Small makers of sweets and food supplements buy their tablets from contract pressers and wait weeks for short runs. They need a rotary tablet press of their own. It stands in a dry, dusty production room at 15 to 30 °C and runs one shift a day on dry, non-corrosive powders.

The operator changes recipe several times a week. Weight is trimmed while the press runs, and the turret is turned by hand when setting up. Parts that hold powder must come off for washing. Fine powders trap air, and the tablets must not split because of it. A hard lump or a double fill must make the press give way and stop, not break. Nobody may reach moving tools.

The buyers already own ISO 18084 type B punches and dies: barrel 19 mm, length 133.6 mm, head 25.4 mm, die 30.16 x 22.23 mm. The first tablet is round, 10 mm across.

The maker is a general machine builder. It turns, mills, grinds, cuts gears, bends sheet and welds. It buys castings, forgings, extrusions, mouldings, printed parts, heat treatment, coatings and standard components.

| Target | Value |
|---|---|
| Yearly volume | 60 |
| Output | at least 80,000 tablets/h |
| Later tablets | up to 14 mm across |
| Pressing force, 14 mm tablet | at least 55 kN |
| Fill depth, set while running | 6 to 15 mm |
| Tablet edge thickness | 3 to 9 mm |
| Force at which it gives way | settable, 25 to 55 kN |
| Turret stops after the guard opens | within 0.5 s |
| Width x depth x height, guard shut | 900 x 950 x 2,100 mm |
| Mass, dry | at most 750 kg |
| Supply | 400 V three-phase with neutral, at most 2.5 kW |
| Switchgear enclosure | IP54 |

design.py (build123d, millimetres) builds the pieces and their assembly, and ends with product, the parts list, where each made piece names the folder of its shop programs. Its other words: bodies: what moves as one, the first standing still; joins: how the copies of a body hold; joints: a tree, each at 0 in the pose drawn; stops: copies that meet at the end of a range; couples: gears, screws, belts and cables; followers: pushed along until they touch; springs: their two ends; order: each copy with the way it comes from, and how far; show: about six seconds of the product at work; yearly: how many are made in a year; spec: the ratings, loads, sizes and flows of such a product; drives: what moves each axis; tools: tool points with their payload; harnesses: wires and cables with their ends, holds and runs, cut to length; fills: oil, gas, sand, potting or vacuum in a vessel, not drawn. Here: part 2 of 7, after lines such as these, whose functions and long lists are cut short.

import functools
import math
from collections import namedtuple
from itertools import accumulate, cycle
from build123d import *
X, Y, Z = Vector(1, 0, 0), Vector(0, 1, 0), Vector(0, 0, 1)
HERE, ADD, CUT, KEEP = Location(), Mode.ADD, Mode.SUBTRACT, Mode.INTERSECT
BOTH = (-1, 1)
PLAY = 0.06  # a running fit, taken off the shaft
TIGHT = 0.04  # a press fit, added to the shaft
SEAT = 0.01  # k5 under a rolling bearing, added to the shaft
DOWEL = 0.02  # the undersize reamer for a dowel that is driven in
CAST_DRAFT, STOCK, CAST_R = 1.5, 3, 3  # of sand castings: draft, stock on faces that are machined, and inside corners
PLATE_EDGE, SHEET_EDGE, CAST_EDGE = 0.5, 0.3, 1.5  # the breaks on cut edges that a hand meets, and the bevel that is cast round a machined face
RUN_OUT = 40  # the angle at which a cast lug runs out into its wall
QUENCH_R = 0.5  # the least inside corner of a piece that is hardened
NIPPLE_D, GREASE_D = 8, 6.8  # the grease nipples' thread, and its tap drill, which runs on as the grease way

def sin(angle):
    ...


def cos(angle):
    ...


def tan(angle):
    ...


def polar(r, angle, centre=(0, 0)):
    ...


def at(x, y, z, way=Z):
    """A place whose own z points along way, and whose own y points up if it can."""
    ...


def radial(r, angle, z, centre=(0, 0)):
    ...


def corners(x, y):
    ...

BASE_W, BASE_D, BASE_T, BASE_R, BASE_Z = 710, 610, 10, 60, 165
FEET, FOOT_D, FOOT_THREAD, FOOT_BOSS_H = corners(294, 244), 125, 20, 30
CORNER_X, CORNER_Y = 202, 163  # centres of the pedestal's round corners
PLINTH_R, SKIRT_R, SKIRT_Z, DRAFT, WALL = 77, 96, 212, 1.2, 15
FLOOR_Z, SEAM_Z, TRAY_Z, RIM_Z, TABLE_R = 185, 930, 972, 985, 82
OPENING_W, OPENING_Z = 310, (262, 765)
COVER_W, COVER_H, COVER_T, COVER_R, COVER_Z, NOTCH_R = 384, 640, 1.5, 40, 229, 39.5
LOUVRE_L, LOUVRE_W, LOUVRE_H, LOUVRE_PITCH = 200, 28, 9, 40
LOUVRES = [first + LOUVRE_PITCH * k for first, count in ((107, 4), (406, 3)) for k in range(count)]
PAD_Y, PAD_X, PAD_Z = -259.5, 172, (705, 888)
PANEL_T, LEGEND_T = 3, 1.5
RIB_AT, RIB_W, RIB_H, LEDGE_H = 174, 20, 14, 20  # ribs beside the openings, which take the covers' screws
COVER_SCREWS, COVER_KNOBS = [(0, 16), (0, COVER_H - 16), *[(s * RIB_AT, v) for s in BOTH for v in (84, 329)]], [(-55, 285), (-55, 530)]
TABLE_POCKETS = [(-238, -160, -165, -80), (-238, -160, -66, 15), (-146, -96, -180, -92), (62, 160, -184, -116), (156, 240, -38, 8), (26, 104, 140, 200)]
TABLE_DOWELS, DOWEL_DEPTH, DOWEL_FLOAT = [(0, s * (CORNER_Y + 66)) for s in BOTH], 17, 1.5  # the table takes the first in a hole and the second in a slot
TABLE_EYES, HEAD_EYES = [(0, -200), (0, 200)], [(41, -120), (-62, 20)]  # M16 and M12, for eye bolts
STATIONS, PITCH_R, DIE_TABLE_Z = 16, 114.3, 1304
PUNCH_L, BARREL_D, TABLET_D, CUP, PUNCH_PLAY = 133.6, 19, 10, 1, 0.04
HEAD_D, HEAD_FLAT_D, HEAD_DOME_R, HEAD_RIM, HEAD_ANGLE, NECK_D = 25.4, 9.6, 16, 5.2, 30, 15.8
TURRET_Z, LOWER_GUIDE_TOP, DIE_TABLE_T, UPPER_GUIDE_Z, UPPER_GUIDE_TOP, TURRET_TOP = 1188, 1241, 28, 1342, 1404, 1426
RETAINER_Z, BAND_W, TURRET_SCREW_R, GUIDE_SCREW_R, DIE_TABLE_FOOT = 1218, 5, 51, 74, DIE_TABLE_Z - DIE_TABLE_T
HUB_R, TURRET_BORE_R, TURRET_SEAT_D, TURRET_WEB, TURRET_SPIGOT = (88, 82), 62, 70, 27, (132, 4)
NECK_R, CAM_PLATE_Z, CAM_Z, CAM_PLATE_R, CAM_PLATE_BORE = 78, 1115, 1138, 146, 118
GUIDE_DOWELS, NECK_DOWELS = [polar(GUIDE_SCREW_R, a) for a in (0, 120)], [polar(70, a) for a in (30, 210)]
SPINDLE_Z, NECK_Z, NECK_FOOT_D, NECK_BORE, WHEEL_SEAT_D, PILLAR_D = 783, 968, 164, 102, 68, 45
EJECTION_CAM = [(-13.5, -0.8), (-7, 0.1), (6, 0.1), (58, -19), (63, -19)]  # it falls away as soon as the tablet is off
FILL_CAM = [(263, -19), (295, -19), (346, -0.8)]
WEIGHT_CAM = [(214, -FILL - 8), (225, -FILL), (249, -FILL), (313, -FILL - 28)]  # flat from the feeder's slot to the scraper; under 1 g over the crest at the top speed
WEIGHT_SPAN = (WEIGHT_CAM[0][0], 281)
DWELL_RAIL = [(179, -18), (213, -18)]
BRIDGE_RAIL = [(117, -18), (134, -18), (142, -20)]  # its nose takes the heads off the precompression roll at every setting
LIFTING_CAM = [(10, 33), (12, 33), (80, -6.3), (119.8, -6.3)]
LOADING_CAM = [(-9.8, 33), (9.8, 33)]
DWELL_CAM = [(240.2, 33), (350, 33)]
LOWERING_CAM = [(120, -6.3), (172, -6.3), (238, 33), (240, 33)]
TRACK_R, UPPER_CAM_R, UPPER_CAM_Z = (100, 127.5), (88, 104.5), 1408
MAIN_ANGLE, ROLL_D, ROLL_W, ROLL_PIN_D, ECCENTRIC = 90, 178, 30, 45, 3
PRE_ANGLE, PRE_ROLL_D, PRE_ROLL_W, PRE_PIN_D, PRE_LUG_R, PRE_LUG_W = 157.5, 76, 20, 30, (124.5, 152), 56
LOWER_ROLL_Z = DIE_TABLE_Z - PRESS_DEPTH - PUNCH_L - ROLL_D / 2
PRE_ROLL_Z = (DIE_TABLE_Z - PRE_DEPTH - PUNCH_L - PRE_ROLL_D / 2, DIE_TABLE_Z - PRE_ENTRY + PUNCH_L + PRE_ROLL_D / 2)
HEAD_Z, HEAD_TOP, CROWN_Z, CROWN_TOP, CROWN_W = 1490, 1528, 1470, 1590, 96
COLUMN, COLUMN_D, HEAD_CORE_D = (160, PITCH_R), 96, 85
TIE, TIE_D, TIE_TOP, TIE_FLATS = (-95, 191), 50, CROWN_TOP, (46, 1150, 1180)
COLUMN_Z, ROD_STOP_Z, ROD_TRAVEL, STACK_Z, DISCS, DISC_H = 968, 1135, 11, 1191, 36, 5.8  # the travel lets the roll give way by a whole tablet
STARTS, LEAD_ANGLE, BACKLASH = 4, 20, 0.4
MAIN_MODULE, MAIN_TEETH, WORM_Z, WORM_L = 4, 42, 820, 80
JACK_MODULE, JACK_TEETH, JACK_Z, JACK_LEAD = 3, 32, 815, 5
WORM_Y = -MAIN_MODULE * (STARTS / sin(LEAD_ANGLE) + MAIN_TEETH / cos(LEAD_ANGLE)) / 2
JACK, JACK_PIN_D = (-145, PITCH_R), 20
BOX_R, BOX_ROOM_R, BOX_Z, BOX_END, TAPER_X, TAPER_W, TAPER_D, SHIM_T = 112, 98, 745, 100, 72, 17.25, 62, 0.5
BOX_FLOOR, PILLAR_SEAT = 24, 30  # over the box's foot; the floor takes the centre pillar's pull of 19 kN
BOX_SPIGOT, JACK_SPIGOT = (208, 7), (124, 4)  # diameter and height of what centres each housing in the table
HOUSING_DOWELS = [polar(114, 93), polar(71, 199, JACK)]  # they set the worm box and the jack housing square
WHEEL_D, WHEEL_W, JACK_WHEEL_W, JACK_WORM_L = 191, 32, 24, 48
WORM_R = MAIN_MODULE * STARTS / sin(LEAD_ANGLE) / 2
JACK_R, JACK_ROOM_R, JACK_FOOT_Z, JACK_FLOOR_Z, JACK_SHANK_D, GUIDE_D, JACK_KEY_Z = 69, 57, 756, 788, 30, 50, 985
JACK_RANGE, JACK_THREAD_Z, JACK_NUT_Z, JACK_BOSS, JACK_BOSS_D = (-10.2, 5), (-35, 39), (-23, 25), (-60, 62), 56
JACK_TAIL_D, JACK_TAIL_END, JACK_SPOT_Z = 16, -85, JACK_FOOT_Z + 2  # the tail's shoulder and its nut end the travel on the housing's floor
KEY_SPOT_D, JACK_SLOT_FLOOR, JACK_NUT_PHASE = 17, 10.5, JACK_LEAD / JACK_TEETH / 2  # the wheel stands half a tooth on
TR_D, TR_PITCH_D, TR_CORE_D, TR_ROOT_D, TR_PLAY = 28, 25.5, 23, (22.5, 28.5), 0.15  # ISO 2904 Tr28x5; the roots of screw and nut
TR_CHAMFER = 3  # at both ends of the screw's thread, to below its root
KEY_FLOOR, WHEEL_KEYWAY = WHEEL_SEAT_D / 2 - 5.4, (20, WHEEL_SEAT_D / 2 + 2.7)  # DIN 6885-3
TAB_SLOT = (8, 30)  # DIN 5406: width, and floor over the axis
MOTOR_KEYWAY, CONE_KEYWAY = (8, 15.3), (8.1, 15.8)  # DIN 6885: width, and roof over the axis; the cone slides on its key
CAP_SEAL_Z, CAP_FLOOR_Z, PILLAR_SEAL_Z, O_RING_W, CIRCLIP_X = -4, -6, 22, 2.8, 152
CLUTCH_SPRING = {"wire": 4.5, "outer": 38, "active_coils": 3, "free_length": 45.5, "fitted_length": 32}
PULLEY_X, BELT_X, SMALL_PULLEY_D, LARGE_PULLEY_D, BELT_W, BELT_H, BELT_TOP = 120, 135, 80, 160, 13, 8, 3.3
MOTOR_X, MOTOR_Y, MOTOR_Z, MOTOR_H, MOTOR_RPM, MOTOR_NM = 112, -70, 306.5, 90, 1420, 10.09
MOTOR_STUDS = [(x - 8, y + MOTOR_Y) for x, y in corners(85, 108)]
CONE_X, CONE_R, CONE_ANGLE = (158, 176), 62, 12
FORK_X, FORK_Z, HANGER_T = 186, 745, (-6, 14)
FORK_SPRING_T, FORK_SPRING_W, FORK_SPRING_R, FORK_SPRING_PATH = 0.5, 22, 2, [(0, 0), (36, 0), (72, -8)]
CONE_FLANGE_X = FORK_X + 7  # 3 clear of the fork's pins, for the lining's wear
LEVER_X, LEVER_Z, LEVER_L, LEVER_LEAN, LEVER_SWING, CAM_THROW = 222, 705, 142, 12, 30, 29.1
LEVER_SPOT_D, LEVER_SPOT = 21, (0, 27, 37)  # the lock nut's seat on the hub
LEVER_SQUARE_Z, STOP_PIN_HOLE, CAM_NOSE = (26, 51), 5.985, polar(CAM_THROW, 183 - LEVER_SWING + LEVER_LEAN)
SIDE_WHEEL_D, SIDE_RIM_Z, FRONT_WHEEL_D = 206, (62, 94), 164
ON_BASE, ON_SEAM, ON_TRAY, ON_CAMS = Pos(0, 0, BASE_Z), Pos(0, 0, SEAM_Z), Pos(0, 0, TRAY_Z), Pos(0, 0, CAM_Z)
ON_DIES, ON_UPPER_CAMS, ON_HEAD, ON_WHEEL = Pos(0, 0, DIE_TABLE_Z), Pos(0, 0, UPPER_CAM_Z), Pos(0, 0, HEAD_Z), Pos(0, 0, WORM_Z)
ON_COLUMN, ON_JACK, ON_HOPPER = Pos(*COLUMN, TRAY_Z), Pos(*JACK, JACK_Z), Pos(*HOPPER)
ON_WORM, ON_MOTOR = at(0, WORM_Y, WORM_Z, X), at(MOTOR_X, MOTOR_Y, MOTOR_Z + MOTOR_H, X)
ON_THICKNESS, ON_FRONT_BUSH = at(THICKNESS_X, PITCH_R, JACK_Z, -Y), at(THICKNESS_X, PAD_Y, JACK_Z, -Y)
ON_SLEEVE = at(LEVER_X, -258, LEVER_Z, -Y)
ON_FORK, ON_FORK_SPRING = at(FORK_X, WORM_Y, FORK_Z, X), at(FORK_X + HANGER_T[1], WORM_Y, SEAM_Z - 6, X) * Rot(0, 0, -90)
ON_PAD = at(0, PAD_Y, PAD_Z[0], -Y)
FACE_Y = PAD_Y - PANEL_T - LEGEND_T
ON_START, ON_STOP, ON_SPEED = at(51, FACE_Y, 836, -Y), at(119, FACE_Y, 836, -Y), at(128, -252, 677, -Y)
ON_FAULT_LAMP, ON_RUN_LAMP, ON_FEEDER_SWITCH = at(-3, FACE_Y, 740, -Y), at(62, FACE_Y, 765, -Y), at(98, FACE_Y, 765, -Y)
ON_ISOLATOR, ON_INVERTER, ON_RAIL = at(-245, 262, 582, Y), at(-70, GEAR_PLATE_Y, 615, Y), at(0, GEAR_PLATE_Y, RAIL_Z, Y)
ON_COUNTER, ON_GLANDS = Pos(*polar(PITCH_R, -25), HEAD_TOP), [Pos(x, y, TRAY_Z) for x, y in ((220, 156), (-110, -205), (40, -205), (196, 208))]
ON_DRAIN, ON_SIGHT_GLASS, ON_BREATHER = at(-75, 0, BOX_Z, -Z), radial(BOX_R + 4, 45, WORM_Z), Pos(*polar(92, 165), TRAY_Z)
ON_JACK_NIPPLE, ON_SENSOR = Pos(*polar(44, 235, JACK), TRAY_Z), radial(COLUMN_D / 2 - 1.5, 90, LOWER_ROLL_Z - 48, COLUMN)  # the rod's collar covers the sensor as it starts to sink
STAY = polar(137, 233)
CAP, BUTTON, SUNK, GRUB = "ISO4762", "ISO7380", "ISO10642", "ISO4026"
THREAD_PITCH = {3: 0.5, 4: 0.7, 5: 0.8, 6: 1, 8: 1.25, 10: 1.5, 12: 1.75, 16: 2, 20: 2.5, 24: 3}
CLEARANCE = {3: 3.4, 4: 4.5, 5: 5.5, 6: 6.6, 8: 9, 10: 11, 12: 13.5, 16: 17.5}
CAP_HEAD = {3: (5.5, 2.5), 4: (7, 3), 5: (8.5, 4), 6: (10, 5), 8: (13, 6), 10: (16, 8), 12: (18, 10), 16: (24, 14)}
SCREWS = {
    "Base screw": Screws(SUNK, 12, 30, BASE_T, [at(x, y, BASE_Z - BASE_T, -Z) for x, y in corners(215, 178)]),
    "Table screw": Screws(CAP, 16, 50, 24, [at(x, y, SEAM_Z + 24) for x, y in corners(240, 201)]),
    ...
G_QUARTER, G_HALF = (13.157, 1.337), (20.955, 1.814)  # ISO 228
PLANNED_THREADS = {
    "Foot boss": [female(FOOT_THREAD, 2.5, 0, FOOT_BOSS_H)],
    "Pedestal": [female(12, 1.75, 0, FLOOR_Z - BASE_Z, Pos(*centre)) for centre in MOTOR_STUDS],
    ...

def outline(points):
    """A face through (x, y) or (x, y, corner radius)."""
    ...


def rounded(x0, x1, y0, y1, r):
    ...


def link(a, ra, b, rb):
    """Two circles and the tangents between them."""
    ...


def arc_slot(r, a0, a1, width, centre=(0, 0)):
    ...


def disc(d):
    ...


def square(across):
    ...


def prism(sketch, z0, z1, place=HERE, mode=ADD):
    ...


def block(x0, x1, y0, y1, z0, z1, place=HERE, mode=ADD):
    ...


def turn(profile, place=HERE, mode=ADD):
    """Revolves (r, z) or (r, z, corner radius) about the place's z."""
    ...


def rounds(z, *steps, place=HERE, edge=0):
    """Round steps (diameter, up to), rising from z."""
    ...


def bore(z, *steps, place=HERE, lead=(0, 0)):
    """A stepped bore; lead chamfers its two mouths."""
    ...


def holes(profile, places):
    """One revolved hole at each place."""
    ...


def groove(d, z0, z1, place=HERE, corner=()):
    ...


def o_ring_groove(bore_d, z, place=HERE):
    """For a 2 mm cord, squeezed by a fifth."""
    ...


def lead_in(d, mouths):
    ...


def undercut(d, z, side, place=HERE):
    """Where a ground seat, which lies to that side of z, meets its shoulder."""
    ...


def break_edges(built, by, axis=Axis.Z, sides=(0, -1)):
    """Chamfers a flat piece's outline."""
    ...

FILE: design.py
def relieve(name, place=HERE, but=None):
    """A relief of two pitches where each of the piece's outside threads ends."""
    for t in [t for t in PLANNED_THREADS[name] if t["male"] and t["d"] != but]:
        start, end = t["from"][2], t["to"][2]
        groove(t["d"] - round(1.4 * t["pitch"], 1), *sorted((end, end + math.copysign(2 * t["pitch"], end - start))), place)


def blind_thread(d, depth, places):
    """Tapped holes down from each place."""
    core, drilled = (d - THREAD_PITCH[d]) / 2, depth + math.ceil(2 * THREAD_PITCH[d])
    holes([(0, -drilled - 0.6 * core), (core, -drilled), (core, -depth), (d / 2, -depth), (d / 2, 0), (0, 0)], places)


def dowel_holes(d, depth, places):
    """Blind reamed holes down from each place."""
    holes([(0, -depth), (d / 2, -depth), (d / 2, 0), (0, 0)], places)


def drawn(sketch, parting, z):
    """A sand casting's form, with draft from its parting to z."""
    extrude(Pos(0, 0, parting) * sketch, z - parting, taper=CAST_DRAFT)


def clear(name, sunk=0, places=None):
    """Clearance holes for a set of screws, counterbored where the head lies sunk."""
    standard, d, _, grip, all_places = SCREWS[name]
    r = CLEARANCE[d] / 2
    seat = 1.12 * d if standard == SUNK else CAP_HEAD[d][0] / 2 + (0.5 if d < 8 else 1)
    neck = [(r, r - seat), (seat, 0), (math.ceil(seat) + 1.5, 0)][:2 + bool(sunk)] if standard == SUNK else [(r, 0), (seat, 0)] if sunk else [(r, 0)]
    holes([(0, -grip - 0.5), (r, -grip - 0.5), *neck, (neck[-1][0], sunk + 0.5), (0, sunk + 0.5)], places or all_places)


def tap(name, through=0, places=None):
    """Tapped holes for a set of screws: blind, with the tap drill's point, or through that thickness."""
    _, d, length, grip, all_places = SCREWS[name]
    pitch = THREAD_PITCH[d]
    thread, drilled, core = length + math.ceil(1.5 * pitch), length + math.ceil(3.5 * pitch), (d - pitch) / 2
    end = [(0, -grip - through), (d / 2, -grip - through)] if through else [(0, -drilled - 0.6 * core), (core, -drilled), (core, -thread), (d / 2, -thread)]
    holes([*end, (d / 2, 2 - grip), (0, 2 - grip)], places or all_places)


def rivet_places(name):
    return [place * at(0, 0, -SCREWS[name].grip, -Z) for place in SCREWS[name].places]


def rivet_holes(name):
    r = SCREWS[name].d / 2 + 1
    holes([(0, -1), (r, -1), (r, 4), (0, 4)], rivet_places(name))


def keyway(width, z0, z1, floor, place=HERE):
    """A round-ended keyseat on the +x side of a shaft along z."""
    prism(link((0, z0 + width / 2), width / 2, (0, z1 - width / 2), width / 2), floor, floor + 15, place * at(0, 0, 0, X), CUT)


def hub_keyway(width, roof, z0, z1, corner=()):
    prism(outline([(0, -width / 2), (roof, -width / 2, *corner), (roof, width / 2, *corner), (0, width / 2)]), z0, z1, mode=CUT)


def flats(across, z0, z1, count=4, corner=()):
    for k in range(count):
        prism(outline([(across / 2, z0, *corner), (across, z0), (across, z1), (across / 2, z1)]), -across, across, Rot(0, 0, 360 * k / count) * FRONT_VIEW, CUT)


TICK_D, TICK_L = 1.5, 7


def tick_places(r, count, start=0):
    return [polar(r + TICK_D / 2 - 0.3, start + 360 * k / count) for k in range(count)]


def ticks(places, z):
    """Lines engraved along a dial's rim, from z up."""
    holes([(0, z), (TICK_D / 2, z), (TICK_D / 2, z + TICK_L), (0, z + TICK_L)], [Pos(*p) for p in places])


def own(built, origin):
    """A piece that is drawn at the machine's heights, about its own origin."""
    with BuildPart() as p:
        add(origin.inverse() * built.part)
    return p.part


FRONT_VIEW = at(0, 0, 0, -Y)  # a sketch in x and z, drawn out toward -y


# ---- Gear teeth
def gear(module, teeth, width, helix=0, backlash=BACKLASH):
    """Involute teeth, 20 degrees, right-handed; in the middle plane, z = 0, a tooth lies on +x."""
    pitch, pressure = module * teeth / cos(helix) / 2, math.atan(tan(20) / cos(helix))
    base, root, tip = pitch * math.cos(pressure), pitch - 1.25 * module, pitch + module

    def half(r):
        a = math.acos(min(base / r, 1))
        return math.degrees(math.pi / 2 / teeth - backlash / cos(helix) / 2 / pitch + math.tan(pressure) - pressure - math.tan(a) + a)

    return toothed(teeth, root, tip, half, width, math.degrees(width * tan(helix) / pitch))


def worm(module, length):
    """A right-handed worm with straight flanks; in the middle plane a crest lies on +x."""
    pitch, lead = module * STARTS / sin(LEAD_ANGLE) / 2, math.pi * module * STARTS / cos(LEAD_ANGLE)
    return toothed(STARTS, pitch - 1.25 * module, pitch + module, lambda r: 90 / STARTS - 360 * (r - pitch) * tan(20) / cos(LEAD_ANGLE) / lead, length, 360 * length / lead)


def worm_wheel_gap():
    """The room that a thread of the main worm sweeps out of its wheel; in the middle plane it lies on +x."""
    centres, pitch, crest, rise = -WORM_Y, -WORM_Y - WORM_R, WORM_R + 1.2 * MAIN_MODULE, WORM_R * tan(LEAD_ANGLE)

    def flank(r, z, side):
        reach, angles = math.acos(min((centres - math.sqrt(crest ** 2 - z ** 2)) / r, 1)), []
        for a in [reach * k / 200 for k in range(-200, 201)]:
            across = centres - r * math.cos(a)
            half = (math.pi * MAIN_MODULE / 4 + BACKLASH / 2 - (math.hypot(across, z) - WORM_R) * tan(20)) / cos(LEAD_ANGLE)
            angles.append(a + (rise * math.atan2(z, across) + side * half - r * math.sin(a)) / pitch)
        return *polar(r, math.degrees(max(angles) if side > 0 else min(angles))), z

    def section(z):
        root = centres - math.sqrt(crest ** 2 - z ** 2)
        radii = [root + (WHEEL_D / 2 + 0.5 - root) * (k / 8) ** 1.5 for k in range(9)]
        left, right = (Edge.make_spline([flank(r, z, side) for r in radii], parameters=list(range(9))) for side in BOTH)
        return Wire([left, Edge.make_line(left @ 1, right @ 1), right, Edge.make_line(right @ 0, left @ 0)])

    return Solid.make_loft([section((WHEEL_W + 1) * k / 8) for k in range(-4, 5)])


def tr_gap(d, root_d):
    """The width of the jack thread's groove at a diameter."""
    return JACK_LEAD / 2 + TR_PLAY + math.copysign(1, TR_PITCH_D - root_d) * (d - TR_PITCH_D) * tan(15)


def jack_thread(root_d, z0, z1, middle):
    """Cuts the right-handed groove that lies on +x at z = middle."""
    mouth_d = TR_PITCH_D + math.copysign(3.5, TR_PITCH_D - root_d)
    first = middle + JACK_LEAD * math.floor((z0 - middle) / JACK_LEAD - 0.4)
    section = Plane.XZ * outline([(d / 2, s * tr_gap(d, root_d) / 2) for d, s in ((root_d, -1), (mouth_d, -1), (mouth_d, 1), (root_d, 1))])
    coil = Solid.sweep(section.face(), Edge.make_helix(JACK_LEAD, JACK_LEAD, TR_PITCH_D / 2), is_frenet=True)
    for k in range(math.ceil((z1 - first) / JACK_LEAD + 0.4)):
        add(Pos(0, 0, first + k * JACK_LEAD) * coil, mode=CUT)


def toothed(teeth, root, tip, half, width, twist):
    radii = [root + (tip - root) * k / 5 for k in range(6)]
    with BuildSketch(Plane.XY.offset(-width / 2)) as s:
        with BuildLine():
            for a in [360 * k / teeth - twist / 2 for k in range(teeth)]:
                Spline(*[polar(r, a - half(r)) for r in radii])
                CenterArc((0, 0), tip, a - half(tip), 2 * half(tip))
                Spline(*[polar(r, a + half(r)) for r in radii[::-1]])
                CenterArc((0, 0), root, a + half(root), 360 / teeth - 2 * half(root))
        make_face()
    return Solid.extrude_linear_with_rotation(s.sketch.face(), (0, 0, -width / 2), (0, 0, width), twist) if twist else Solid.extrude(s.sketch.face(), (0, 0, width))


# ---- Cam tracks
def lift(track, angle):
    """The track's height at an angle: half a cosine from each knot to the next."""
    angle = min(max(angle, track[0][0]), track[-1][0])
    (a0, h0), (a1, h1) = next(pair for pair in zip(track, track[1:]) if angle <= pair[1][0])
    return h0 + (h1 - h0) * (1 - cos(180 * (angle - a0) / (a1 - a0))) / 2


def ramp(track, section, span=None):
    """Cuts away a section (r, z) that follows the track round the turret's axis."""
    a0, a1 = span or (track[0][0], track[-1][0])
    count = round((a1 - a0 + 4) / 1.5)
    angles = [a0 - 2 + (a1 - a0 + 4) * k / count for k in range(count + 1)]
    add(Solid.make_loft([Wire.make_polygon([(*polar(r, a), z + lift(track, a)) for r, z in section]) for a in angles]), mode=CUT)


def track_under(tracks, x, y):
    angle = math.degrees(math.atan2(y, x))
    return max([lift(t, a) for t in tracks for a in (angle, angle + 360) if t[0][0] <= a <= (WEIGHT_SPAN[1] if t is WEIGHT_CAM else t[-1][0])], default=-math.inf)


def dome(r):
    """How far a punch head falls away from its flat."""
    return HEAD_DOME_R - math.sqrt(HEAD_DOME_R ** 2 - max(r - HEAD_FLAT_D / 2, 0) ** 2)


@functools.cache
def lower_head_z(angle):
    """Where a lower punch's head rests on the cams or rolls."""
    heights = []
    for r, a in [(HEAD_D / 2 * i / 50, 3 * k) for i in range(51) for k in range(120)]:
        x, y = polar(r, angle + a, polar(PITCH_R, angle))
        heights.append(DIE_TABLE_Z - PUNCH_L + track_under((EJECTION_CAM, FILL_CAM, WEIGHT_CAM, DWELL_RAIL, BRIDGE_RAIL), x, y) - dome(r))
        for where, d, w, z in ((MAIN_ANGLE, ROLL_D, ROLL_W, LOWER_ROLL_Z), (PRE_ANGLE, PRE_ROLL_D, PRE_ROLL_W, PRE_ROLL_Z[0])):
            along, across = x * cos(where) + y * sin(where) - PITCH_R, y * cos(where) - x * sin(where)
            if abs(along) <= w / 2 - 1 and abs(across) < d / 2:
                heights.append(z + math.sqrt(d * d / 4 - across ** 2) - dome(r))
    return max(heights)


@functools.cache
def upper_head_z(angle):
    """Where the top of an upper punch stands as its head hangs on the cams."""
    heights, rim = [], PITCH_R - HEAD_D / 2
    for r, a in [(rim + (UPPER_CAM_R[1] - rim) * i / 10, k / 100) for i in range(11) for k in range(-500, 501)]:
        x, y = polar(r, angle + a)
        inside = HEAD_D / 2 - math.dist((x, y), polar(PITCH_R, angle))
        if inside >= 0:
            heights.append(track_under((LIFTING_CAM, LOADING_CAM, DWELL_CAM, LOWERING_CAM), x, y) + (inside - r + rim) * tan(HEAD_ANGLE))
    return DIE_TABLE_Z + PUNCH_L + max(heights)


# ---- Base and pedestal
def plan(r):
    return rounded(-CORNER_X - r, CORNER_X + r, -CORNER_Y - r, CORNER_Y + r, r)


def make_base_plate():
    with BuildPart() as p:
        prism(rounded(-BASE_W / 2, BASE_W / 2, -BASE_D / 2, BASE_D / 2, BASE_R), BASE_Z - BASE_T, BASE_Z)
        break_edges(p, PLATE_EDGE)
        clear("Base screw")
    return own(p, ON_BASE)


def make_foot_boss():
    with BuildPart() as p:
        rounds(0, (40, FOOT_BOSS_H), edge=1)
        bore(0, (FOOT_THREAD, FOOT_BOSS_H))
    return p.part


def skirt_r(z):
    return SKIRT_R - (z - SKIRT_Z) * tan(DRAFT)


def ribbed(r):
    """The pedestal's room in plan, with two ribs on each wall."""
    root = 4
    with BuildSketch() as s:
        add(plan(r - root))
        for places, angle in ((corners(RIB_AT, CORNER_Y + r), 90), (corners(CORNER_X + r, RIB_AT), 0)):
            with Locations(*places):
                RectangleRounded(2 * (RIB_H + root), RIB_W + 2 * root, 2 * root, angle, mode=CUT)
        offset(amount=root)
    return s.sketch


ON_FRONT = radial(CORNER_Y + SKIRT_R, -90, SKIRT_Z) * Rot(-DRAFT, 0, 0)
ON_STEADY = ON_WORM * Pos(0, 0, 287)
CORED_BORES = [(44 - 2 * STOCK, ON_FRONT_BUSH), (36 - 2 * STOCK, ON_SLEEVE)]


def control_window():
    return rounded(-150, 142, 17, 165, 10)


def pedestal_pads():
    """The raised faces for the controls, the two handwheels, the lever, the speed knob and the isolator: outline, place, depth."""
    return [(rounded(-205, PAD_X, 0, PAD_Z[1] - PAD_Z[0], 18) - control_window(), ON_PAD, 24), *[(disc(86) - disc(d), place, 44) for d, place in CORED_BORES], (disc(76), ON_STEADY, 12),
            (disc(36), ON_SPEED, 8), (rounded(-45, 5, -78, 78, 10), ON_ISOLATOR, 30)]


def cast_pad(sketch, depth):
    with BuildPart(mode=Mode.PRIVATE) as p:
        prism(sketch, -depth, 0)
        chamfer(p.faces().sort_by(Axis.Z)[-1].outer_wire().edges(), CAST_EDGE)
    return p.part


def pedestal_casting():
    step, ledge = SKIRT_Z + 22, SEAM_Z - LEDGE_H
    with BuildPart() as p:
        loft([Pos(0, 0, z) * plan(skirt_r(z)) for z in (SKIRT_Z, SEAM_Z)], ruled=True)
        fillet(p.edges().group_by(Axis.Z)[0], 14)
        chamfer(p.edges().group_by(Axis.Z)[-1], CAST_EDGE)
        prism(plan(PLINTH_R), BASE_Z, SKIRT_Z)
        for sketch, place, depth in pedestal_pads():
            add(place * cast_pad(sketch, depth))
        # the room, with a ledge under the table that is cut back where the worm shaft passes on its way in
        loft([Pos(0, 0, z) * ribbed(skirt_r(z) - WALL) for z in (step, ledge)], ruled=True, mode=CUT)
        prism(plan(PLINTH_R - WALL), FLOOR_Z, step, mode=CUT)
        fillet(p.edges().filter_by_position(Axis.Z, FLOOR_Z - 1, FLOOR_Z + 1), 8)
        prism(plan(51), ledge, SEAM_Z, mode=CUT)
        prism(rounded(230, CORNER_X + 66, WORM_Y - 32, WORM_Y + 32, 8), ledge, SEAM_Z, mode=CUT)
        for place in SCREWS["Table screw"].places:
            turn([(0, -72), (17, -72, 8), (17, -24), (0, -24)], place)
        rounds(-32, (70, -20), place=ON_FRONT_BUSH)
        for d, place in CORED_BORES:
            bore(-50, (d, 0), place=place)
        bore(-25, (40, -6), place=ON_SPEED)
        for angle, half in ((0, CORNER_X), (90, CORNER_Y), (180, CORNER_X)):
            prism(rounded(-OPENING_W / 2, OPENING_W / 2, *OPENING_Z, 30), half + 40, half + 110, radial(0, angle, 0), CUT)
        prism(control_window(), -40, 10, ON_PAD, CUT)
        # two sunk fields on the front, and bar slots in the plinth
        prism(rounded(-126, 126, 374, 420, 3), -2.5, 1, ON_FRONT, CUT)
        with BuildSketch(Plane(ON_FRONT).offset(1)):
            with BuildLine():
                Polyline((147, 273), (147, 337), (-147, 337), (-147, 273))
                ThreePointArc((-147, 273), (0, 297), (147, 273))
            make_face()
        extrude(amount=3.5, dir=-Plane(ON_FRONT).z_dir, mode=CUT)
        for s in BOTH:
            prism(rounded(s * 140 - 23, s * 140 + 23, BASE_Z - 8, BASE_Z + 8, 4), 215, 245, FRONT_VIEW, CUT)
    return p.part


def make_pedestal():
    with BuildPart() as p:
        add(pedestal_casting())
        holes([(0, -9.5), (2.5, -8), (2.5, 1), (0, 1)], [ON_FRONT * Pos(s * 16, 284) for s in BOTH])
        for d, place in CORED_BORES:
            bore(-50, (d + 2 * STOCK, 0), place=place)
        bore(-6, (22.3, 0), place=ON_SPEED)  # IEC 60947 22 mm hole
        bore(-20, (50, 0), place=ON_STEADY)
        bore(-40, (24, 0), place=ON_ISOLATOR * Pos(-22, 0))
        for name in ("Table screw", "Panel screw", "Sleeve screw", "Front bush screw", "Steady screw", "Isolator screw", "Cover screw"):
            tap(name)
        for name in ("Base screw", "Gear plate screw", "Frame earth screw"):
            tap(name, through=21)
        holes([(0, 0), (6, 0), (6, 21), (0, 21)], [Pos(*c, BASE_Z) for c in MOTOR_STUDS])
        dowel_holes(10 - DOWEL, 15, [at(*centre, SEAM_Z) for centre in TABLE_DOWELS])
    return own(p, ON_BASE)


def cover_sheet(built, notch=None):
    """A cover with its pressed louvres, open downward."""
    prism(rounded(-COVER_W / 2, COVER_W / 2, 0, COVER_H, COVER_R), 0, COVER_T)
    if notch:
        prism(notch, 0, COVER_T, mode=CUT)
    break_edges(built, SHEET_EDGE, sides=[-1])
    with BuildPart() as hood:  # the louvre tool forms flat slopes
        prism(outline([(-LOUVRE_L / 2, -COVER_T), (LOUVRE_L / 2, -COVER_T), (LOUVRE_L / 2, 0), (LOUVRE_L / 2 - LOUVRE_H, LOUVRE_H), (LOUVRE_H - LOUVRE_L / 2, LOUVRE_H), (-LOUVRE_L / 2, 0)]), -LOUVRE_W, 0, FRONT_VIEW)
        prism(outline([(0, -COVER_T), (LOUVRE_W, -COVER_T), (LOUVRE_W, 0), (0, LOUVRE_H)]), -LOUVRE_L, LOUVRE_L, at(0, 0, 0, X), KEEP)
    with BuildPart() as outside:
        add(hood.part)
        chamfer([edge for edge in outside.faces().sort_by(Axis.Y)[0].edges() if edge.center().Z > 0], SHEET_EDGE)
    for side, z, mode in ((outside, COVER_T, ADD), (hood, 0, CUT)):
        with Locations(*[(0, v, z) for v in LOUVRES]):
            add(side.part, mode=mode)
    clear("Cover screw", places=[Pos(u, v, COVER_T) for u, v in COVER_SCREWS])


def make_drive_cover():
    with BuildPart() as p:
        cover_sheet(p, link((WORM_Y, WORM_Z - COVER_Z), NOTCH_R, (WORM_Y, COVER_H + 50), NOTCH_R))
    return p.part


def make_service_cover():
    with BuildPart() as p:
        cover_sheet(p)
        clear("Cover knob screw", places=[at(u, v, 0, -Z) for u, v in COVER_KNOBS])
    return p.part


def panel_sheet(right, y0, y1, r):
    prism(outline([(-196, PAD_Z[0] + 7, 16), (right, PAD_Z[0] + 7, r), (right, PAD_Z[1] - 8, r), (-196, PAD_Z[1] - 8, 4)]), -y0, -y1, FRONT_VIEW)
    bore(-1, (86, 6), place=ON_FRONT_BUSH)
    for place in (ON_START, ON_STOP):  # IEC 60947 22 mm holes
        bore(-6, (22.3, 1), place=place)
    for place in (ON_FAULT_LAMP, ON_RUN_LAMP, ON_FEEDER_SWITCH):
        bore(-6, (19.2, 1), place=place)
    clear("Panel screw")


def make_control_plate():
    with BuildPart() as p:
        panel_sheet(PAD_X - 8, PAD_Y, PAD_Y - PANEL_T, 10)
        break_edges(p, SHEET_EDGE, Axis.Y)
        tap("Legend screw", through=4)
    return own(p, ON_PAD)


def make_legend_plate():
    with BuildPart() as p:
        panel_sheet(142, PAD_Y - PANEL_T, FACE_Y, 2)
        break_edges(p, SHEET_EDGE, Axis.Y)
        clear("Legend screw")
    return own(p, ON_PAD)


def table_casting():
    with BuildPart() as p:
        prism(plan(TABLE_R), SEAM_Z, RIM_Z)
        chamfer(p.edges().group_by(Axis.Z)[0], 2)
        fillet(p.edges().group_by(Axis.Z)[-1], 3)
        prism(plan(TABLE_R - 12), TRAY_Z, RIM_Z, mode=CUT)
        fillet(p.edges().filter_by_position(Axis.Z, TRAY_Z - 1, TRAY_Z + 1), 4)
        for place in SCREWS["Guard screw"].places:
            rounds(TRAY_Z, (20, RIM_Z), place=Pos(place.position.X, place.position.Y))
        for pocket in TABLE_POCKETS:
            prism(rounded(*pocket, 14), SEAM_Z, SEAM_Z + 22, mode=CUT)
        fillet(p.edges().filter_by_position(Axis.Z, SEAM_Z + 21, SEAM_Z + 23), 8)
        bore(SEAM_Z, (NECK_BORE, TRAY_Z))
    return p.part


def dowel_slots():
    """Dowel, outline and depth. Each slot points at the dowel or spigot that centres its joint, and so leaves their distance free."""
    for d, centre, fixed, depth in ((10, TABLE_DOWELS[1], TABLE_DOWELS[0], DOWEL_DEPTH), (6, HOUSING_DOWELS[0], (0, 0), 10), (6, HOUSING_DOWELS[1], JACK, 10)):
        angle, r = math.degrees(math.atan2(centre[1] - fixed[1], centre[0] - fixed[0])), (d + DOWEL) / 2
        yield d, link(polar(-DOWEL_FLOAT, angle, centre), r, polar(DOWEL_FLOAT, angle, centre), r), depth


def make_table():
    with BuildPart() as p:
        add(table_casting())
        bore(NECK_Z, (NECK_FOOT_D, TRAY_Z))
        bore(COLUMN_Z, (COLUMN_D, TRAY_Z), place=Pos(*COLUMN))
        for centre, (d, high) in (((0, 0), BOX_SPIGOT), (JACK, JACK_SPIGOT)):
            bore(SEAM_Z, (d, SEAM_Z + high + 1), place=Pos(*centre))
        lead_in(BOX_SPIGOT[0], [ON_SEAM])
        for centre, d in ((JACK, GUIDE_D), (TIE, 30), (STAY, 12)):
            bore(SEAM_Z, (d, TRAY_Z), place=Pos(*centre))
        for place in ON_GLANDS:
            bore(SEAM_Z - TRAY_Z, (14.5, -12), (16, 0), place=place)
        bore(SEAM_Z - TRAY_Z, (11.8, -15), (G_QUARTER[0], 0), place=ON_BREATHER)
        bore(SEAM_Z - TRAY_Z, (GREASE_D, -8), (NIPPLE_D, 0), place=ON_JACK_NIPPLE)
        for name in ("Table screw", "Neck screw", "Worm box screw", "Jack housing screw", "Column screw", "Hanger screw"):
            clear(name, sunk=18)
        tap("Guard screw")
        dowel_holes(10 + DOWEL, DOWEL_DEPTH, [at(*TABLE_DOWELS[0], SEAM_Z, -Z)])
        for _, slot, depth in dowel_slots():
            prism(slot, SEAM_Z, SEAM_Z + depth, mode=CUT)
        blind_thread(16, 27, [Pos(*centre, TRAY_Z) for centre in TABLE_EYES])
    return own(p, ON_SEAM)


# ---- Drive
def make_motor_plate():
    with BuildPart() as p:
        prism(rounded(-112, 96, MOTOR_Y - 126, MOTOR_Y + 126, 15), MOTOR_Z - 10, MOTOR_Z)
        clear("Motor bolt")
        for centre in MOTOR_STUDS:
            bore(MOTOR_Z - 10, (CLEARANCE[12], MOTOR_Z), place=Pos(*centre))
    return own(p, Pos(0, MOTOR_Y, MOTOR_Z))


def v_groove(d, z):
    """ISO 4183 section A, as points of a pulley's rim."""
    rim, floor = d / 2 + BELT_TOP, BELT_W / 2 - 12 * tan(20)
    return [(rim, z - BELT_W / 2), (rim - 12, z - floor), (rim - 12, z + floor), (rim, z + BELT_W / 2)]


def make_motor_pulley():
    rim, middle = SMALL_PULLEY_D / 2 + BELT_TOP, BELT_X - MOTOR_X
    with BuildPart() as p:
        rounds(4, (50, middle - 10), (2 * rim, middle + 10), (50, 48), edge=1)
        turn(v_groove(SMALL_PULLEY_D, middle), mode=CUT)
        bore(4, (24, 48), lead=(1, 1))
        hub_keyway(*MOTOR_KEYWAY, 4, 48)
        tap("Pulley set screw", through=12, places=[at(25, 0, 40, X)])
    return p.part


def cone_r(x):
    return CONE_R + (x - CONE_X[0]) * tan(CONE_ANGLE)


def make_clutch_pulley():
    with BuildPart() as p:
        rounds(PULLEY_X, (90, 124), (LARGE_PULLEY_D + 2 * BELT_TOP, 146), (148, CONE_X[1]), edge=1)
        turn(v_groove(LARGE_PULLEY_D, BELT_X), mode=CUT)
        turn([(0, 152), (cone_r(152), 152, 2), (cone_r(CONE_X[1]), CONE_X[1]), (0, CONE_X[1])], mode=CUT)
        bore(PULLEY_X, (47, 132), (41, 140), (47, 152), lead=(0.5, 0.5))  # two 6005 bearings
    return own(p, Pos(0, 0, BELT_X))


def make_pulley_spacer():  # between the bearings' inner rings
    return ring(25.2, 31, 8)


def make_clutch_cone():
    x0, x1 = CONE_X
    with BuildPart() as p:
        turn([(0, x0), (cone_r(x0) - 3, x0), (cone_r(x1) - 3, x1), (19, x1, 0.8), (19, CONE_FLANGE_X, 0.8), (26, CONE_FLANGE_X), (26, 198), (0, 198)])
        bore(x0, (25, 198), lead=(0.5, 0.5))
        hub_keyway(*CONE_KEYWAY, x0, 198, [QUENCH_R])
    return own(p, Pos(0, 0, x0))


def make_clutch_lining():
    x0, x1 = CONE_X
    with BuildPart() as p:
        turn([(cone_r(x0) - 3, 0), (cone_r(x0), 0), (cone_r(x1), x1 - x0), (cone_r(x1) - 3, x1 - x0)])
    return p.part


def make_clutch_spring():
    return ring(CLUTCH_SPRING["outer"] - 2 * CLUTCH_SPRING["wire"], CLUTCH_SPRING["outer"], CLUTCH_SPRING["fitted_length"])


def make_spring_collar():
    with BuildPart() as p:
        rounds(0, (42, 36), edge=1)
        bore(0, (25, 36))
        block(-22, 22, -4, 4, 29, 36, mode=CUT)  # drives the handwheel shaft
        bore(-22, (6 - DOWEL, 22), place=at(0, 0, 14, Y))
    return p.part


def make_worm_shaft():
    with BuildPart() as p:
        rounds(-89, (30 + SEAT, -TAPER_X), (36, TAPER_X), (30 + SEAT, PULLEY_X), (25 + SEAT, CIRCLIP_X), (25 - PLAY, 258), edge=1)
        for d, z, side in ((30, -TAPER_X, -1), (30, TAPER_X, 1), (25, PULLEY_X, 1)):
            undercut(d + SEAT, z, side)
        add(worm(MAIN_MODULE, WORM_L))
        groove(23.9, CIRCLIP_X, CIRCLIP_X + 1.3)  # DIN 471
        keyway(8, 162, 194, 8.5)
        bore(-15, (6, 15), place=at(0, 0, 244, Y))
    return p.part

def worm_wheel_blank():
    with BuildPart() as p:
        rounds(-20, (100, -WHEEL_W / 2), (WHEEL_D, WHEEL_W / 2), (100, 34), edge=1)
        Torus(-WORM_Y, WORM_R - MAIN_MODULE, mode=CUT)  # the throat
        bore(-20, (WHEEL_SEAT_D, 34), lead=(1, 1))
    return p.part


def make_worm_wheel():  # its teeth envelop the worm, and touch it along a line
    gap = worm_wheel_gap()
    with BuildPart() as p:
        add(worm_wheel_blank())
        with PolarLocations(0, MAIN_TEETH, 180 / MAIN_TEETH):
            add(gap, mode=CUT)
        hub_keyway(*WHEEL_KEYWAY, -20, 34)
    return p.part


def housing_half(plan_view, parting, end, bosses, turned_away=None):
    """The cope or the drag half of a housing, with its bosses blended into it."""
    up, past = math.copysign(1, end - parting), 60
    with BuildPart(mode=Mode.PRIVATE) as p:
        with BuildSketch(mode=Mode.PRIVATE) as s:
            add(plan_view)
            offset(amount=past * tan(CAST_DRAFT))
        drawn(s.sketch, parting - up * past, end)
        if turned_away:
            turn(*turned_away, CUT)
        for boss in bosses:
            lying_boss(*boss)
            fillet(p.edges(Select.NEW), CAST_R)
        split(bisect_by=Plane((0, 0, parting), z_dir=up * Z))
    return p.part


def housing_pattern(centre, r, foot, parting, bosses, spigot, screws, lug_r):
    """A round gear housing, parted at its worm's axis. Its four lugs run out into the wall below the parting."""
    lugs = [(place.position.X, place.position.Y) for place in SCREWS[screws].places]
    with BuildSketch(mode=Mode.PRIVATE) as s:
        with Locations(centre):
            Circle(r)
        for lug in lugs:
            add(link(centre, lug_r + 12, lug, lug_r))
        fillet([v for v in s.vertices() if abs(math.dist((v.X, v.Y), centre) - r) < 0.01], 8)
    reach, wall = math.dist(centre, lugs[0]) + lug_r + 2, r - 2
    waist = parting - (reach - wall) / tan(RUN_OUT)
    below = [(0, foot), (wall - (waist - foot) * tan(CAST_DRAFT), foot, 15), (wall, waist, 8), (reach, parting), (reach, foot - 5), (0, foot - 5)]
    add([housing_half(s.sketch, parting, SEAM_Z + spigot[1] + STOCK, bosses), housing_half(s.sketch, parting, foot - 1, bosses, (below, Pos(*centre)))])


def lying_boss(d, z0, z1, place):
    """A boss along the parting, with stock and draft on both ends."""
    crown = STOCK + d / 2 * tan(2 * CAST_DRAFT)
    turn([(0, z0 - crown), (d / 2, z0 - STOCK), (d / 2, z1 + STOCK), (0, z1 + crown)], place)


def spigot(centre, d, high):
    turn([(d / 2, SEAM_Z), (d, SEAM_Z), (d, SEAM_Z + 20), (0, SEAM_Z + 20), (0, SEAM_Z + high), (d / 2, SEAM_Z + high)], Pos(*centre), CUT)


def worm_box_pattern():
    with BuildPart() as p:
        housing_pattern((0, 0), BOX_R, BOX_Z - STOCK, WORM_Z, [(92, -BOX_END, BOX_END, ON_WORM), (36, -14, 0, ON_SIGHT_GLASS)], BOX_SPIGOT, "Worm box screw", 17)
    return p.part


def worm_box_core():
    floor, seat = BOX_Z + BOX_FLOOR, BOX_Z + PILLAR_SEAT + STOCK
    with BuildPart() as p:
        turn([(0, seat), (32, seat), (40, floor, 5), (BOX_ROOM_R, floor, 8), (BOX_ROOM_R, SEAM_Z + 10), (BOX_ROOM_R - 3, SEAM_Z + 45), (0, SEAM_Z + 45)])
        lying_boss(TAPER_D - 2 * STOCK, -BOX_END - 30, BOX_END + 30, ON_WORM)
    return p.part


def make_worm_box():
    seat = BOX_Z + PILLAR_SEAT
    with BuildPart() as p:
        add(worm_box_pattern())
        add(worm_box_core(), mode=CUT)
        spigot((0, 0), *BOX_SPIGOT)
        o_ring_groove(BOX_SPIGOT[0], SEAM_Z + BOX_SPIGOT[1] / 2)
        bore(BOX_Z - STOCK, (2 * BOX_R, BOX_Z), (36, seat), (80, seat + 5))
        turn([(0, seat - 2), (18, seat - 2), (19, seat), (0, seat)], mode=CUT)  # lead-in for the pillar's O-ring
        bore(-BOX_END - 10, (96, -BOX_END), (TAPER_D, BOX_END), (96, BOX_END + 10), place=ON_WORM)  # two 30206 bearings
        lead_in(TAPER_D, [at(s * BOX_END, WORM_Y, WORM_Z, -s * X) for s in BOTH])
        bore(-BOX_FLOOR, (G_QUARTER[0], 0), place=ON_DRAIN)
        bore(-22, (G_HALF[0], 0), (40, 10), place=ON_SIGHT_GLASS)
        dowel_holes(6 - DOWEL / 2, 12, [Pos(*HOUSING_DOWELS[0], SEAM_Z)])
        tap("Worm box screw")
        tap("Bearing cap screw")
    return own(p, ON_WHEEL)


def bearing_cap():
    rounds(TAPER_X + TAPER_W + SHIM_T - BOX_END, (TAPER_D - PLAY, 0), (92, 10), edge=0.5)
    bore(-12, (52, CAP_FLOOR_Z))
    o_ring_groove(TAPER_D, CAP_SEAL_Z)
    clear("Bearing cap screw", places=[Pos(*polar(38.5, 45 + 90 * k), 10) for k in range(4)])


def make_blind_cap():
    with BuildPart() as p:
        bearing_cap()
    return p.part


def make_seal_cap():
    with BuildPart() as p:
        bearing_cap()
        bore(CAP_FLOOR_Z, (34, 2.5), (47, 10), lead=(0, 0.5))
    return p.part


def neck_pattern():
    with BuildPart() as p:
        drawn(disc(NECK_FOOT_D + 2 * STOCK), NECK_Z - STOCK, CAM_PLATE_Z + STOCK)
    return p.part


def neck_core():
    r = NECK_BORE / 2 - STOCK
    return turned([(0, NECK_Z - 40), (r - 3, NECK_Z - 40), (r, NECK_Z - STOCK), (r, CAM_PLATE_Z + STOCK), (r - 5, CAM_PLATE_Z + 30), (0, CAM_PLATE_Z + 30)])


def make_neck():
    foot = (NECK_FOOT_D - PLAY) / 2
    with BuildPart() as p:
        turn([(0, NECK_Z), (foot - 1, NECK_Z), (foot, NECK_Z + 1), (foot, TRAY_Z + 12), (NECK_R, TRAY_Z + 20), (NECK_R, CAM_PLATE_Z), (0, CAM_PLATE_Z)])
        bore(NECK_Z, (110, NECK_Z + 20.2), (NECK_BORE, CAM_PLATE_Z - 32), (116, CAM_PLATE_Z - 22), (125, CAM_PLATE_Z), lead=(0.5, 0.5))  # 6014 below, 6016 above, both sealed
        tap("Neck screw")
        tap("Cam plate screw")
        dowel_holes(6 - DOWEL / 2, 12, [Pos(*centre, CAM_PLATE_Z) for centre in NECK_DOWELS])
    return own(p, ON_TRAY)


SPINDLE_SHOULDERS = [(70 + SEAT, NECK_Z + 20), (80 + 2 * SEAT, CAM_PLATE_Z)]


def make_spindle():
    lower, upper = SPINDLE_SHOULDERS
    with BuildPart() as p:
        rounds(SPINDLE_Z, (65, WORM_Z - 17), (WHEEL_SEAT_D - 2 * SEAT, NECK_Z), lower, (78, CAM_PLATE_Z - 22), upper, (90, TURRET_Z - 20), (116, TURRET_Z),
               (TURRET_SEAT_D - PLAY, TURRET_Z + 12), edge=1.5)
        relieve("Spindle", ON_WHEEL)
        for d, z in SPINDLE_SHOULDERS:
            undercut(d, z, -1)
        bore(SPINDLE_Z, (PILLAR_D + 3, TURRET_Z + 12))
        keyway(20, WORM_Z - 14, WORM_Z + 31, KEY_FLOOR)
        keyway(TAB_SLOT[0], SPINDLE_Z - 6, WORM_Z - 16, TAB_SLOT[1])
        tap("Turret screw", through=20)
        bore(TURRET_Z - 20, (10 - DOWEL, TURRET_Z), place=Pos(TURRET_SCREW_R, 0))
    return own(p, ON_WHEEL)


def make_spindle_spacer():
    return ring(WHEEL_SEAT_D + 0.2, 80, NECK_Z - WORM_Z - 34)


def make_centre_pillar():
    with BuildPart() as p:
        rounds(BOX_Z - 32, (30, BOX_Z + 6), (36 - PLAY, BOX_Z + PILLAR_SEAT), (PILLAR_D, UPPER_CAM_Z), (40 - PLAY, HEAD_TOP - 8), (36, HEAD_TOP + 38), edge=2.5)
        relieve("Centre pillar", Pos(0, 0, BOX_Z))
        o_ring_groove(36, BOX_Z + PILLAR_SEAL_Z)
        blind_thread(16, 24, [Pos(0, 0, HEAD_TOP + 38)])  # for the hopper post or a lifting eye
    return own(p, Pos(0, 0, BOX_Z))


def make_steady():
    with BuildPart() as p:
        rounds(-17, (50 - PLAY, 0), (76, 14), edge=1)
        bore(-17, (35, -7), (30, 4), (35, 14), lead=(0.5, 0.5))  # two 6003 bearings
        clear("Steady screw", sunk=6, places=[Pos(*polar(31, 90 + 120 * k), 8) for k in range(3)])
    return p.part


def make_steady_spacer():  # between the bearings' inner rings
    return ring(17.2, 22, 11)


def square_end(across, z0, z1):
    """The square that drives a handwheel, and the thread for its screw, whose head bears 2 further on."""
    flats(across - PLAY, z0, z1)
    tap("Hub screw", places=[Pos(0, 0, z1 + 2)])


def make_handwheel_shaft():
    with BuildPart() as p:
        rounds(-41.5, (40, -32.5), (22, -31), (17 + SEAT, 0), (17 - PLAY, 75.5), edge=0.5)
        for s in BOTH:
            block(-21, 21, 3.6, 21, -42, -34.5, Rot(0, 0, 90 + 90 * s), CUT)  # the tang floats by 0.4 each way in its slot
        square_end(12, 50, 75.5)
    return p.part


def rim(r, z0, z1):
    """A handwheel's rim in section, with draft both ways from its middle."""
    half = (z1 - z0) / 2
    return [(r - half * tan(3), z0, half - 2), (r, z0 + half), (r - half * tan(3), z1, half - 2)]


def side_handwheel_pattern():
    r, (back, front) = SIDE_WHEEL_D / 2, SIDE_RIM_Z
    return turned([(0, -STOCK), (21, -STOCK), (22.5, 50, 10), (r - 22, back), *rim(r, back, front), (r - 26, front, 10), (r - 34, 74, 12), (52, 70), (28.5, 70, 2.5), (28, 80, 3), (0, 80)])


def make_side_handwheel():
    with BuildPart() as p:
        add(side_handwheel_pattern())
        turn([(0, -STOCK), (25, -STOCK), (25, 2), (11, 2), (11, 0), (0, 0)], mode=CUT)  # bears on the inner ring only
        bore(0, (17, 52), (12, 76), (28, 80))
        prism(square(12), 52, 76, mode=CUT)
    return p.part


def make_direction_plate():
    return ring(63, 94, 1)


# ---- Clutch lever
def make_fork_hanger():  # shifted in its screw holes, it sets the fork's free play by 1.4 either way
    top = SEAM_Z - FORK_Z
    with BuildPart() as p:
        prism(outline([(-60, -14, 5), (-40.5, -14, 2), (-40.5, top - 40, 10), (40.5, top - 40, 10), (40.5, -14, 2), (60, -14, 5), (60, top), (-60, top)]), *HANGER_T, ON_FORK)
        bore(-61, (8 - DOWEL, 61), place=at(FORK_X, WORM_Y, FORK_Z, Y))
        tap("Hanger screw")
        tap("Fork spring screw")
    return own(p, ON_FORK)


def make_clutch_fork():
    up, tail = WORM_Z - FORK_Z, LEVER_Z - FORK_Z - 12
    with BuildPart() as p:
        prism(outline([(-12, tail, 5), (12, tail, 5), (12, -34, 20), (40, -12, 10), (40, up + 40, 30), (-40, up + 40, 30), (-40, -12, 10), (-12, -34, 20)]), -6, 6)
        bore(-6, (56, 6), place=Pos(0, up))
        bore(-41, (8.1, 41), place=at(0, 0, 0, X))
        bore(-41, (8 - DOWEL, 41), place=at(0, up, 0, X))
    return p.part


def make_fork_spring():  # it holds the fork on its cam with 3 N, so that the pins stay clear of the running cone
    t, (root, bend, tip) = FORK_SPRING_T, FORK_SPRING_PATH
    angle = math.degrees(math.atan2(-tip[1], tip[0] - bend[0]))
    with BuildPart() as p:
        side = outline([root, (*bend, FORK_SPRING_R), tip, polar(t, 90 - angle, tip), (bend[0] + t * tan(angle / 2), t, FORK_SPRING_R + t), (0, t)])
        prism(side, -FORK_SPRING_W / 2, FORK_SPRING_W / 2, FRONT_VIEW)
        clear("Fork spring screw", places=[ON_FORK_SPRING.inverse() * place for place in SCREWS["Fork spring screw"].places])
    return p.part


def make_clutch_cam():  # its nose goes 3 degrees past dead centre, and so holds the clutch open
    with BuildPart() as p:
        prism(link((0, 0), 17, CAM_NOSE, 4), 0, 20)
        bore(0, (20, 20))
        bore(-20, (5 - DOWEL, 20), place=at(0, 0, 10, Y))
    return p.part


def make_lever_sleeve():
    with BuildPart() as p:
        rounds(-134.8, (36 - PLAY, 0), (84, 12), edge=0.5)
        bore(-135, (20, 12))
        clear("Sleeve screw", places=[Pos(*polar(35.5, 135 + 120 * k), 12) for k in range(3)])
        bore(0, (STOP_PIN_HOLE, 12), place=Pos(0, -22.5))  # stop pin
    return p.part


def make_lever_shaft():
    with BuildPart() as p:
        rounds(-156, (20 - PLAY, LEVER_SQUARE_Z[1] - 0.5), edge=1)
        square_end(14, LEVER_SQUARE_Z[0], LEVER_SQUARE_Z[1] - 0.5)
        bore(-11, (5, 11), place=at(0, 0, -145, Y))
    return p.part


def make_lever_hub():
    with BuildPart() as p:
        rounds(12.2, (58, 57), edge=1.5)
        bore(12, (20, LEVER_SQUARE_Z[0]), (14, LEVER_SQUARE_Z[1]), (26, 57))
        prism(square(14), *LEVER_SQUARE_Z, mode=CUT)
        prism(arc_slot(22.5, LEVER_LEAN - 90 - LEVER_SWING, LEVER_LEAN - 90, 6.1), 12, 19, mode=CUT)  # the stop pin's way
        bore(-21, (12, 0), (LEVER_SPOT_D, 5), place=at(*LEVER_SPOT, Y))
    return p.part


def make_clutch_lever():
    with BuildPart() as p:
        rounds(-15, (12, LEVER_L), (10, LEVER_L + 20), edge=1)
        relieve("Clutch lever", but=12)
    return p.part


# ---- Thickness jack and lower roll
def jack_housing_pattern():
    with BuildPart() as p:
        housing_pattern(JACK, JACK_R, JACK_FOOT_Z, JACK_Z, [(JACK_BOSS_D, *JACK_BOSS, ON_THICKNESS)], JACK_SPIGOT, "Jack housing screw", 21)
    return p.part


def jack_housing_core():
    with BuildPart() as p:
        turn([(0, JACK_FLOOR_Z), (JACK_ROOM_R, JACK_FLOOR_Z, 6), (JACK_ROOM_R, SEAM_Z + 7), (JACK_ROOM_R - 3, SEAM_Z + 50), (0, SEAM_Z + 50)], Pos(*JACK))
    return p.part


def make_jack_housing():  # packed with grease
    with BuildPart() as p:
        add(jack_housing_pattern())
        add(jack_housing_core(), mode=CUT)
        spigot(JACK, *JACK_SPIGOT)
        bore(JACK_FOOT_Z, (34, JACK_SPOT_Z), (JACK_TAIL_D + 0.5, JACK_FLOOR_Z), place=Pos(*JACK))
        bore(JACK_Z + JACK_THREAD_Z[0] + JACK_RANGE[0], (34, JACK_FLOOR_Z - 5), (60.5, JACK_FLOOR_Z), place=Pos(*JACK))  # 51108 bearing
        bore(-70, (58, JACK_BOSS[0]), (20, -38), (42, JACK_BOSS[1]), (58, 70), place=ON_THICKNESS)
        dowel_holes(6 - DOWEL / 2, 12, [Pos(*HOUSING_DOWELS[1], SEAM_Z)])
        tap("Jack housing screw")
    return own(p, ON_JACK)


def make_jack_wheel():
    z0, z1 = JACK_NUT_Z
    with BuildPart() as p:
        rounds(z0, (40 + SEAT, -19), (58, -JACK_WHEEL_W / 2 + 1), (50, z1), edge=0.5)
        add(gear(JACK_MODULE, JACK_TEETH, JACK_WHEEL_W, LEAD_ANGLE))
        bore(z0, (TR_CORE_D, z1), lead=(3, 3))
        jack_thread(TR_ROOT_D[1], z0, z1, JACK_NUT_PHASE)
    return p.part


def make_jack_guide():
    flange = SEAM_Z + JACK_SPIGOT[1] + 1
    with BuildPart() as p:
        rounds(JACK_Z + 25.2, (46, flange - 8), (62, flange), (GUIDE_D + 1.5 * TIGHT, TRAY_Z), (GUIDE_D - 1, 998), place=Pos(*JACK), edge=1)
        bore(JACK_Z + 25.2, (JACK_SHANK_D + 1, 900), (JACK_SHANK_D, 998), place=Pos(*JACK), lead=(0, 1))
        bore(-10, (10, 0), (KEY_SPOT_D, 3), place=SCREWS["Jack key screw"].places[0])
    return own(p, Pos(*JACK, SEAM_Z))


def make_jack_screw():
    z0, z1 = JACK_THREAD_Z
    eye, key = LOWER_ROLL_Z - JACK_Z, JACK_KEY_Z - JACK_Z
    with BuildPart() as p:
        rounds(JACK_TAIL_END, (JACK_TAIL_D, z0), (TR_D, z1), (TR_D - 2 * TR_CHAMFER, z1 + 2 * JACK_LEAD), (JACK_SHANK_D - PLAY, eye + 20), edge=2)
        for s, z in zip(BOTH, JACK_THREAD_Z):
            turn([(TR_D / 2 - TR_CHAMFER, z), (TR_D / 2 + 1, z), (TR_D / 2 + 1, z - s * (TR_CHAMFER + 1))], mode=CUT)
        prism(link((0, key - JACK_RANGE[1] - 1), 5.05, (0, key - JACK_RANGE[0] + 1), 5.05), JACK_SLOT_FLOOR, 20, at(0, 0, 0, -X), CUT)  # the key screw keeps it from turning
        bore(-16, (JACK_PIN_D + 0.1, 16), place=at(0, 0, eye, Y))
        jack_thread(TR_ROOT_D[0], z0, z1, JACK_LEAD / 2)
    return p.part


def make_thickness_shaft():  # it runs in two bores and is located by the front bush alone; its collar only keeps the grease in
    bush = PITCH_R - PAD_Y
    with BuildPart() as p:
        rounds(-58, (20 - PLAY, -36), (27, 42), (41, 62), (27, bush - 32.1), (20 - PLAY, bush + 71), edge=1)
        add(worm(JACK_MODULE, JACK_WORM_L))
        square_end(14, bush + 45.5, bush + 71)
    return p.part


DIAL_TICKS, INDEX_TICK = tick_places(42, 16), tick_places(42, 1, 90)
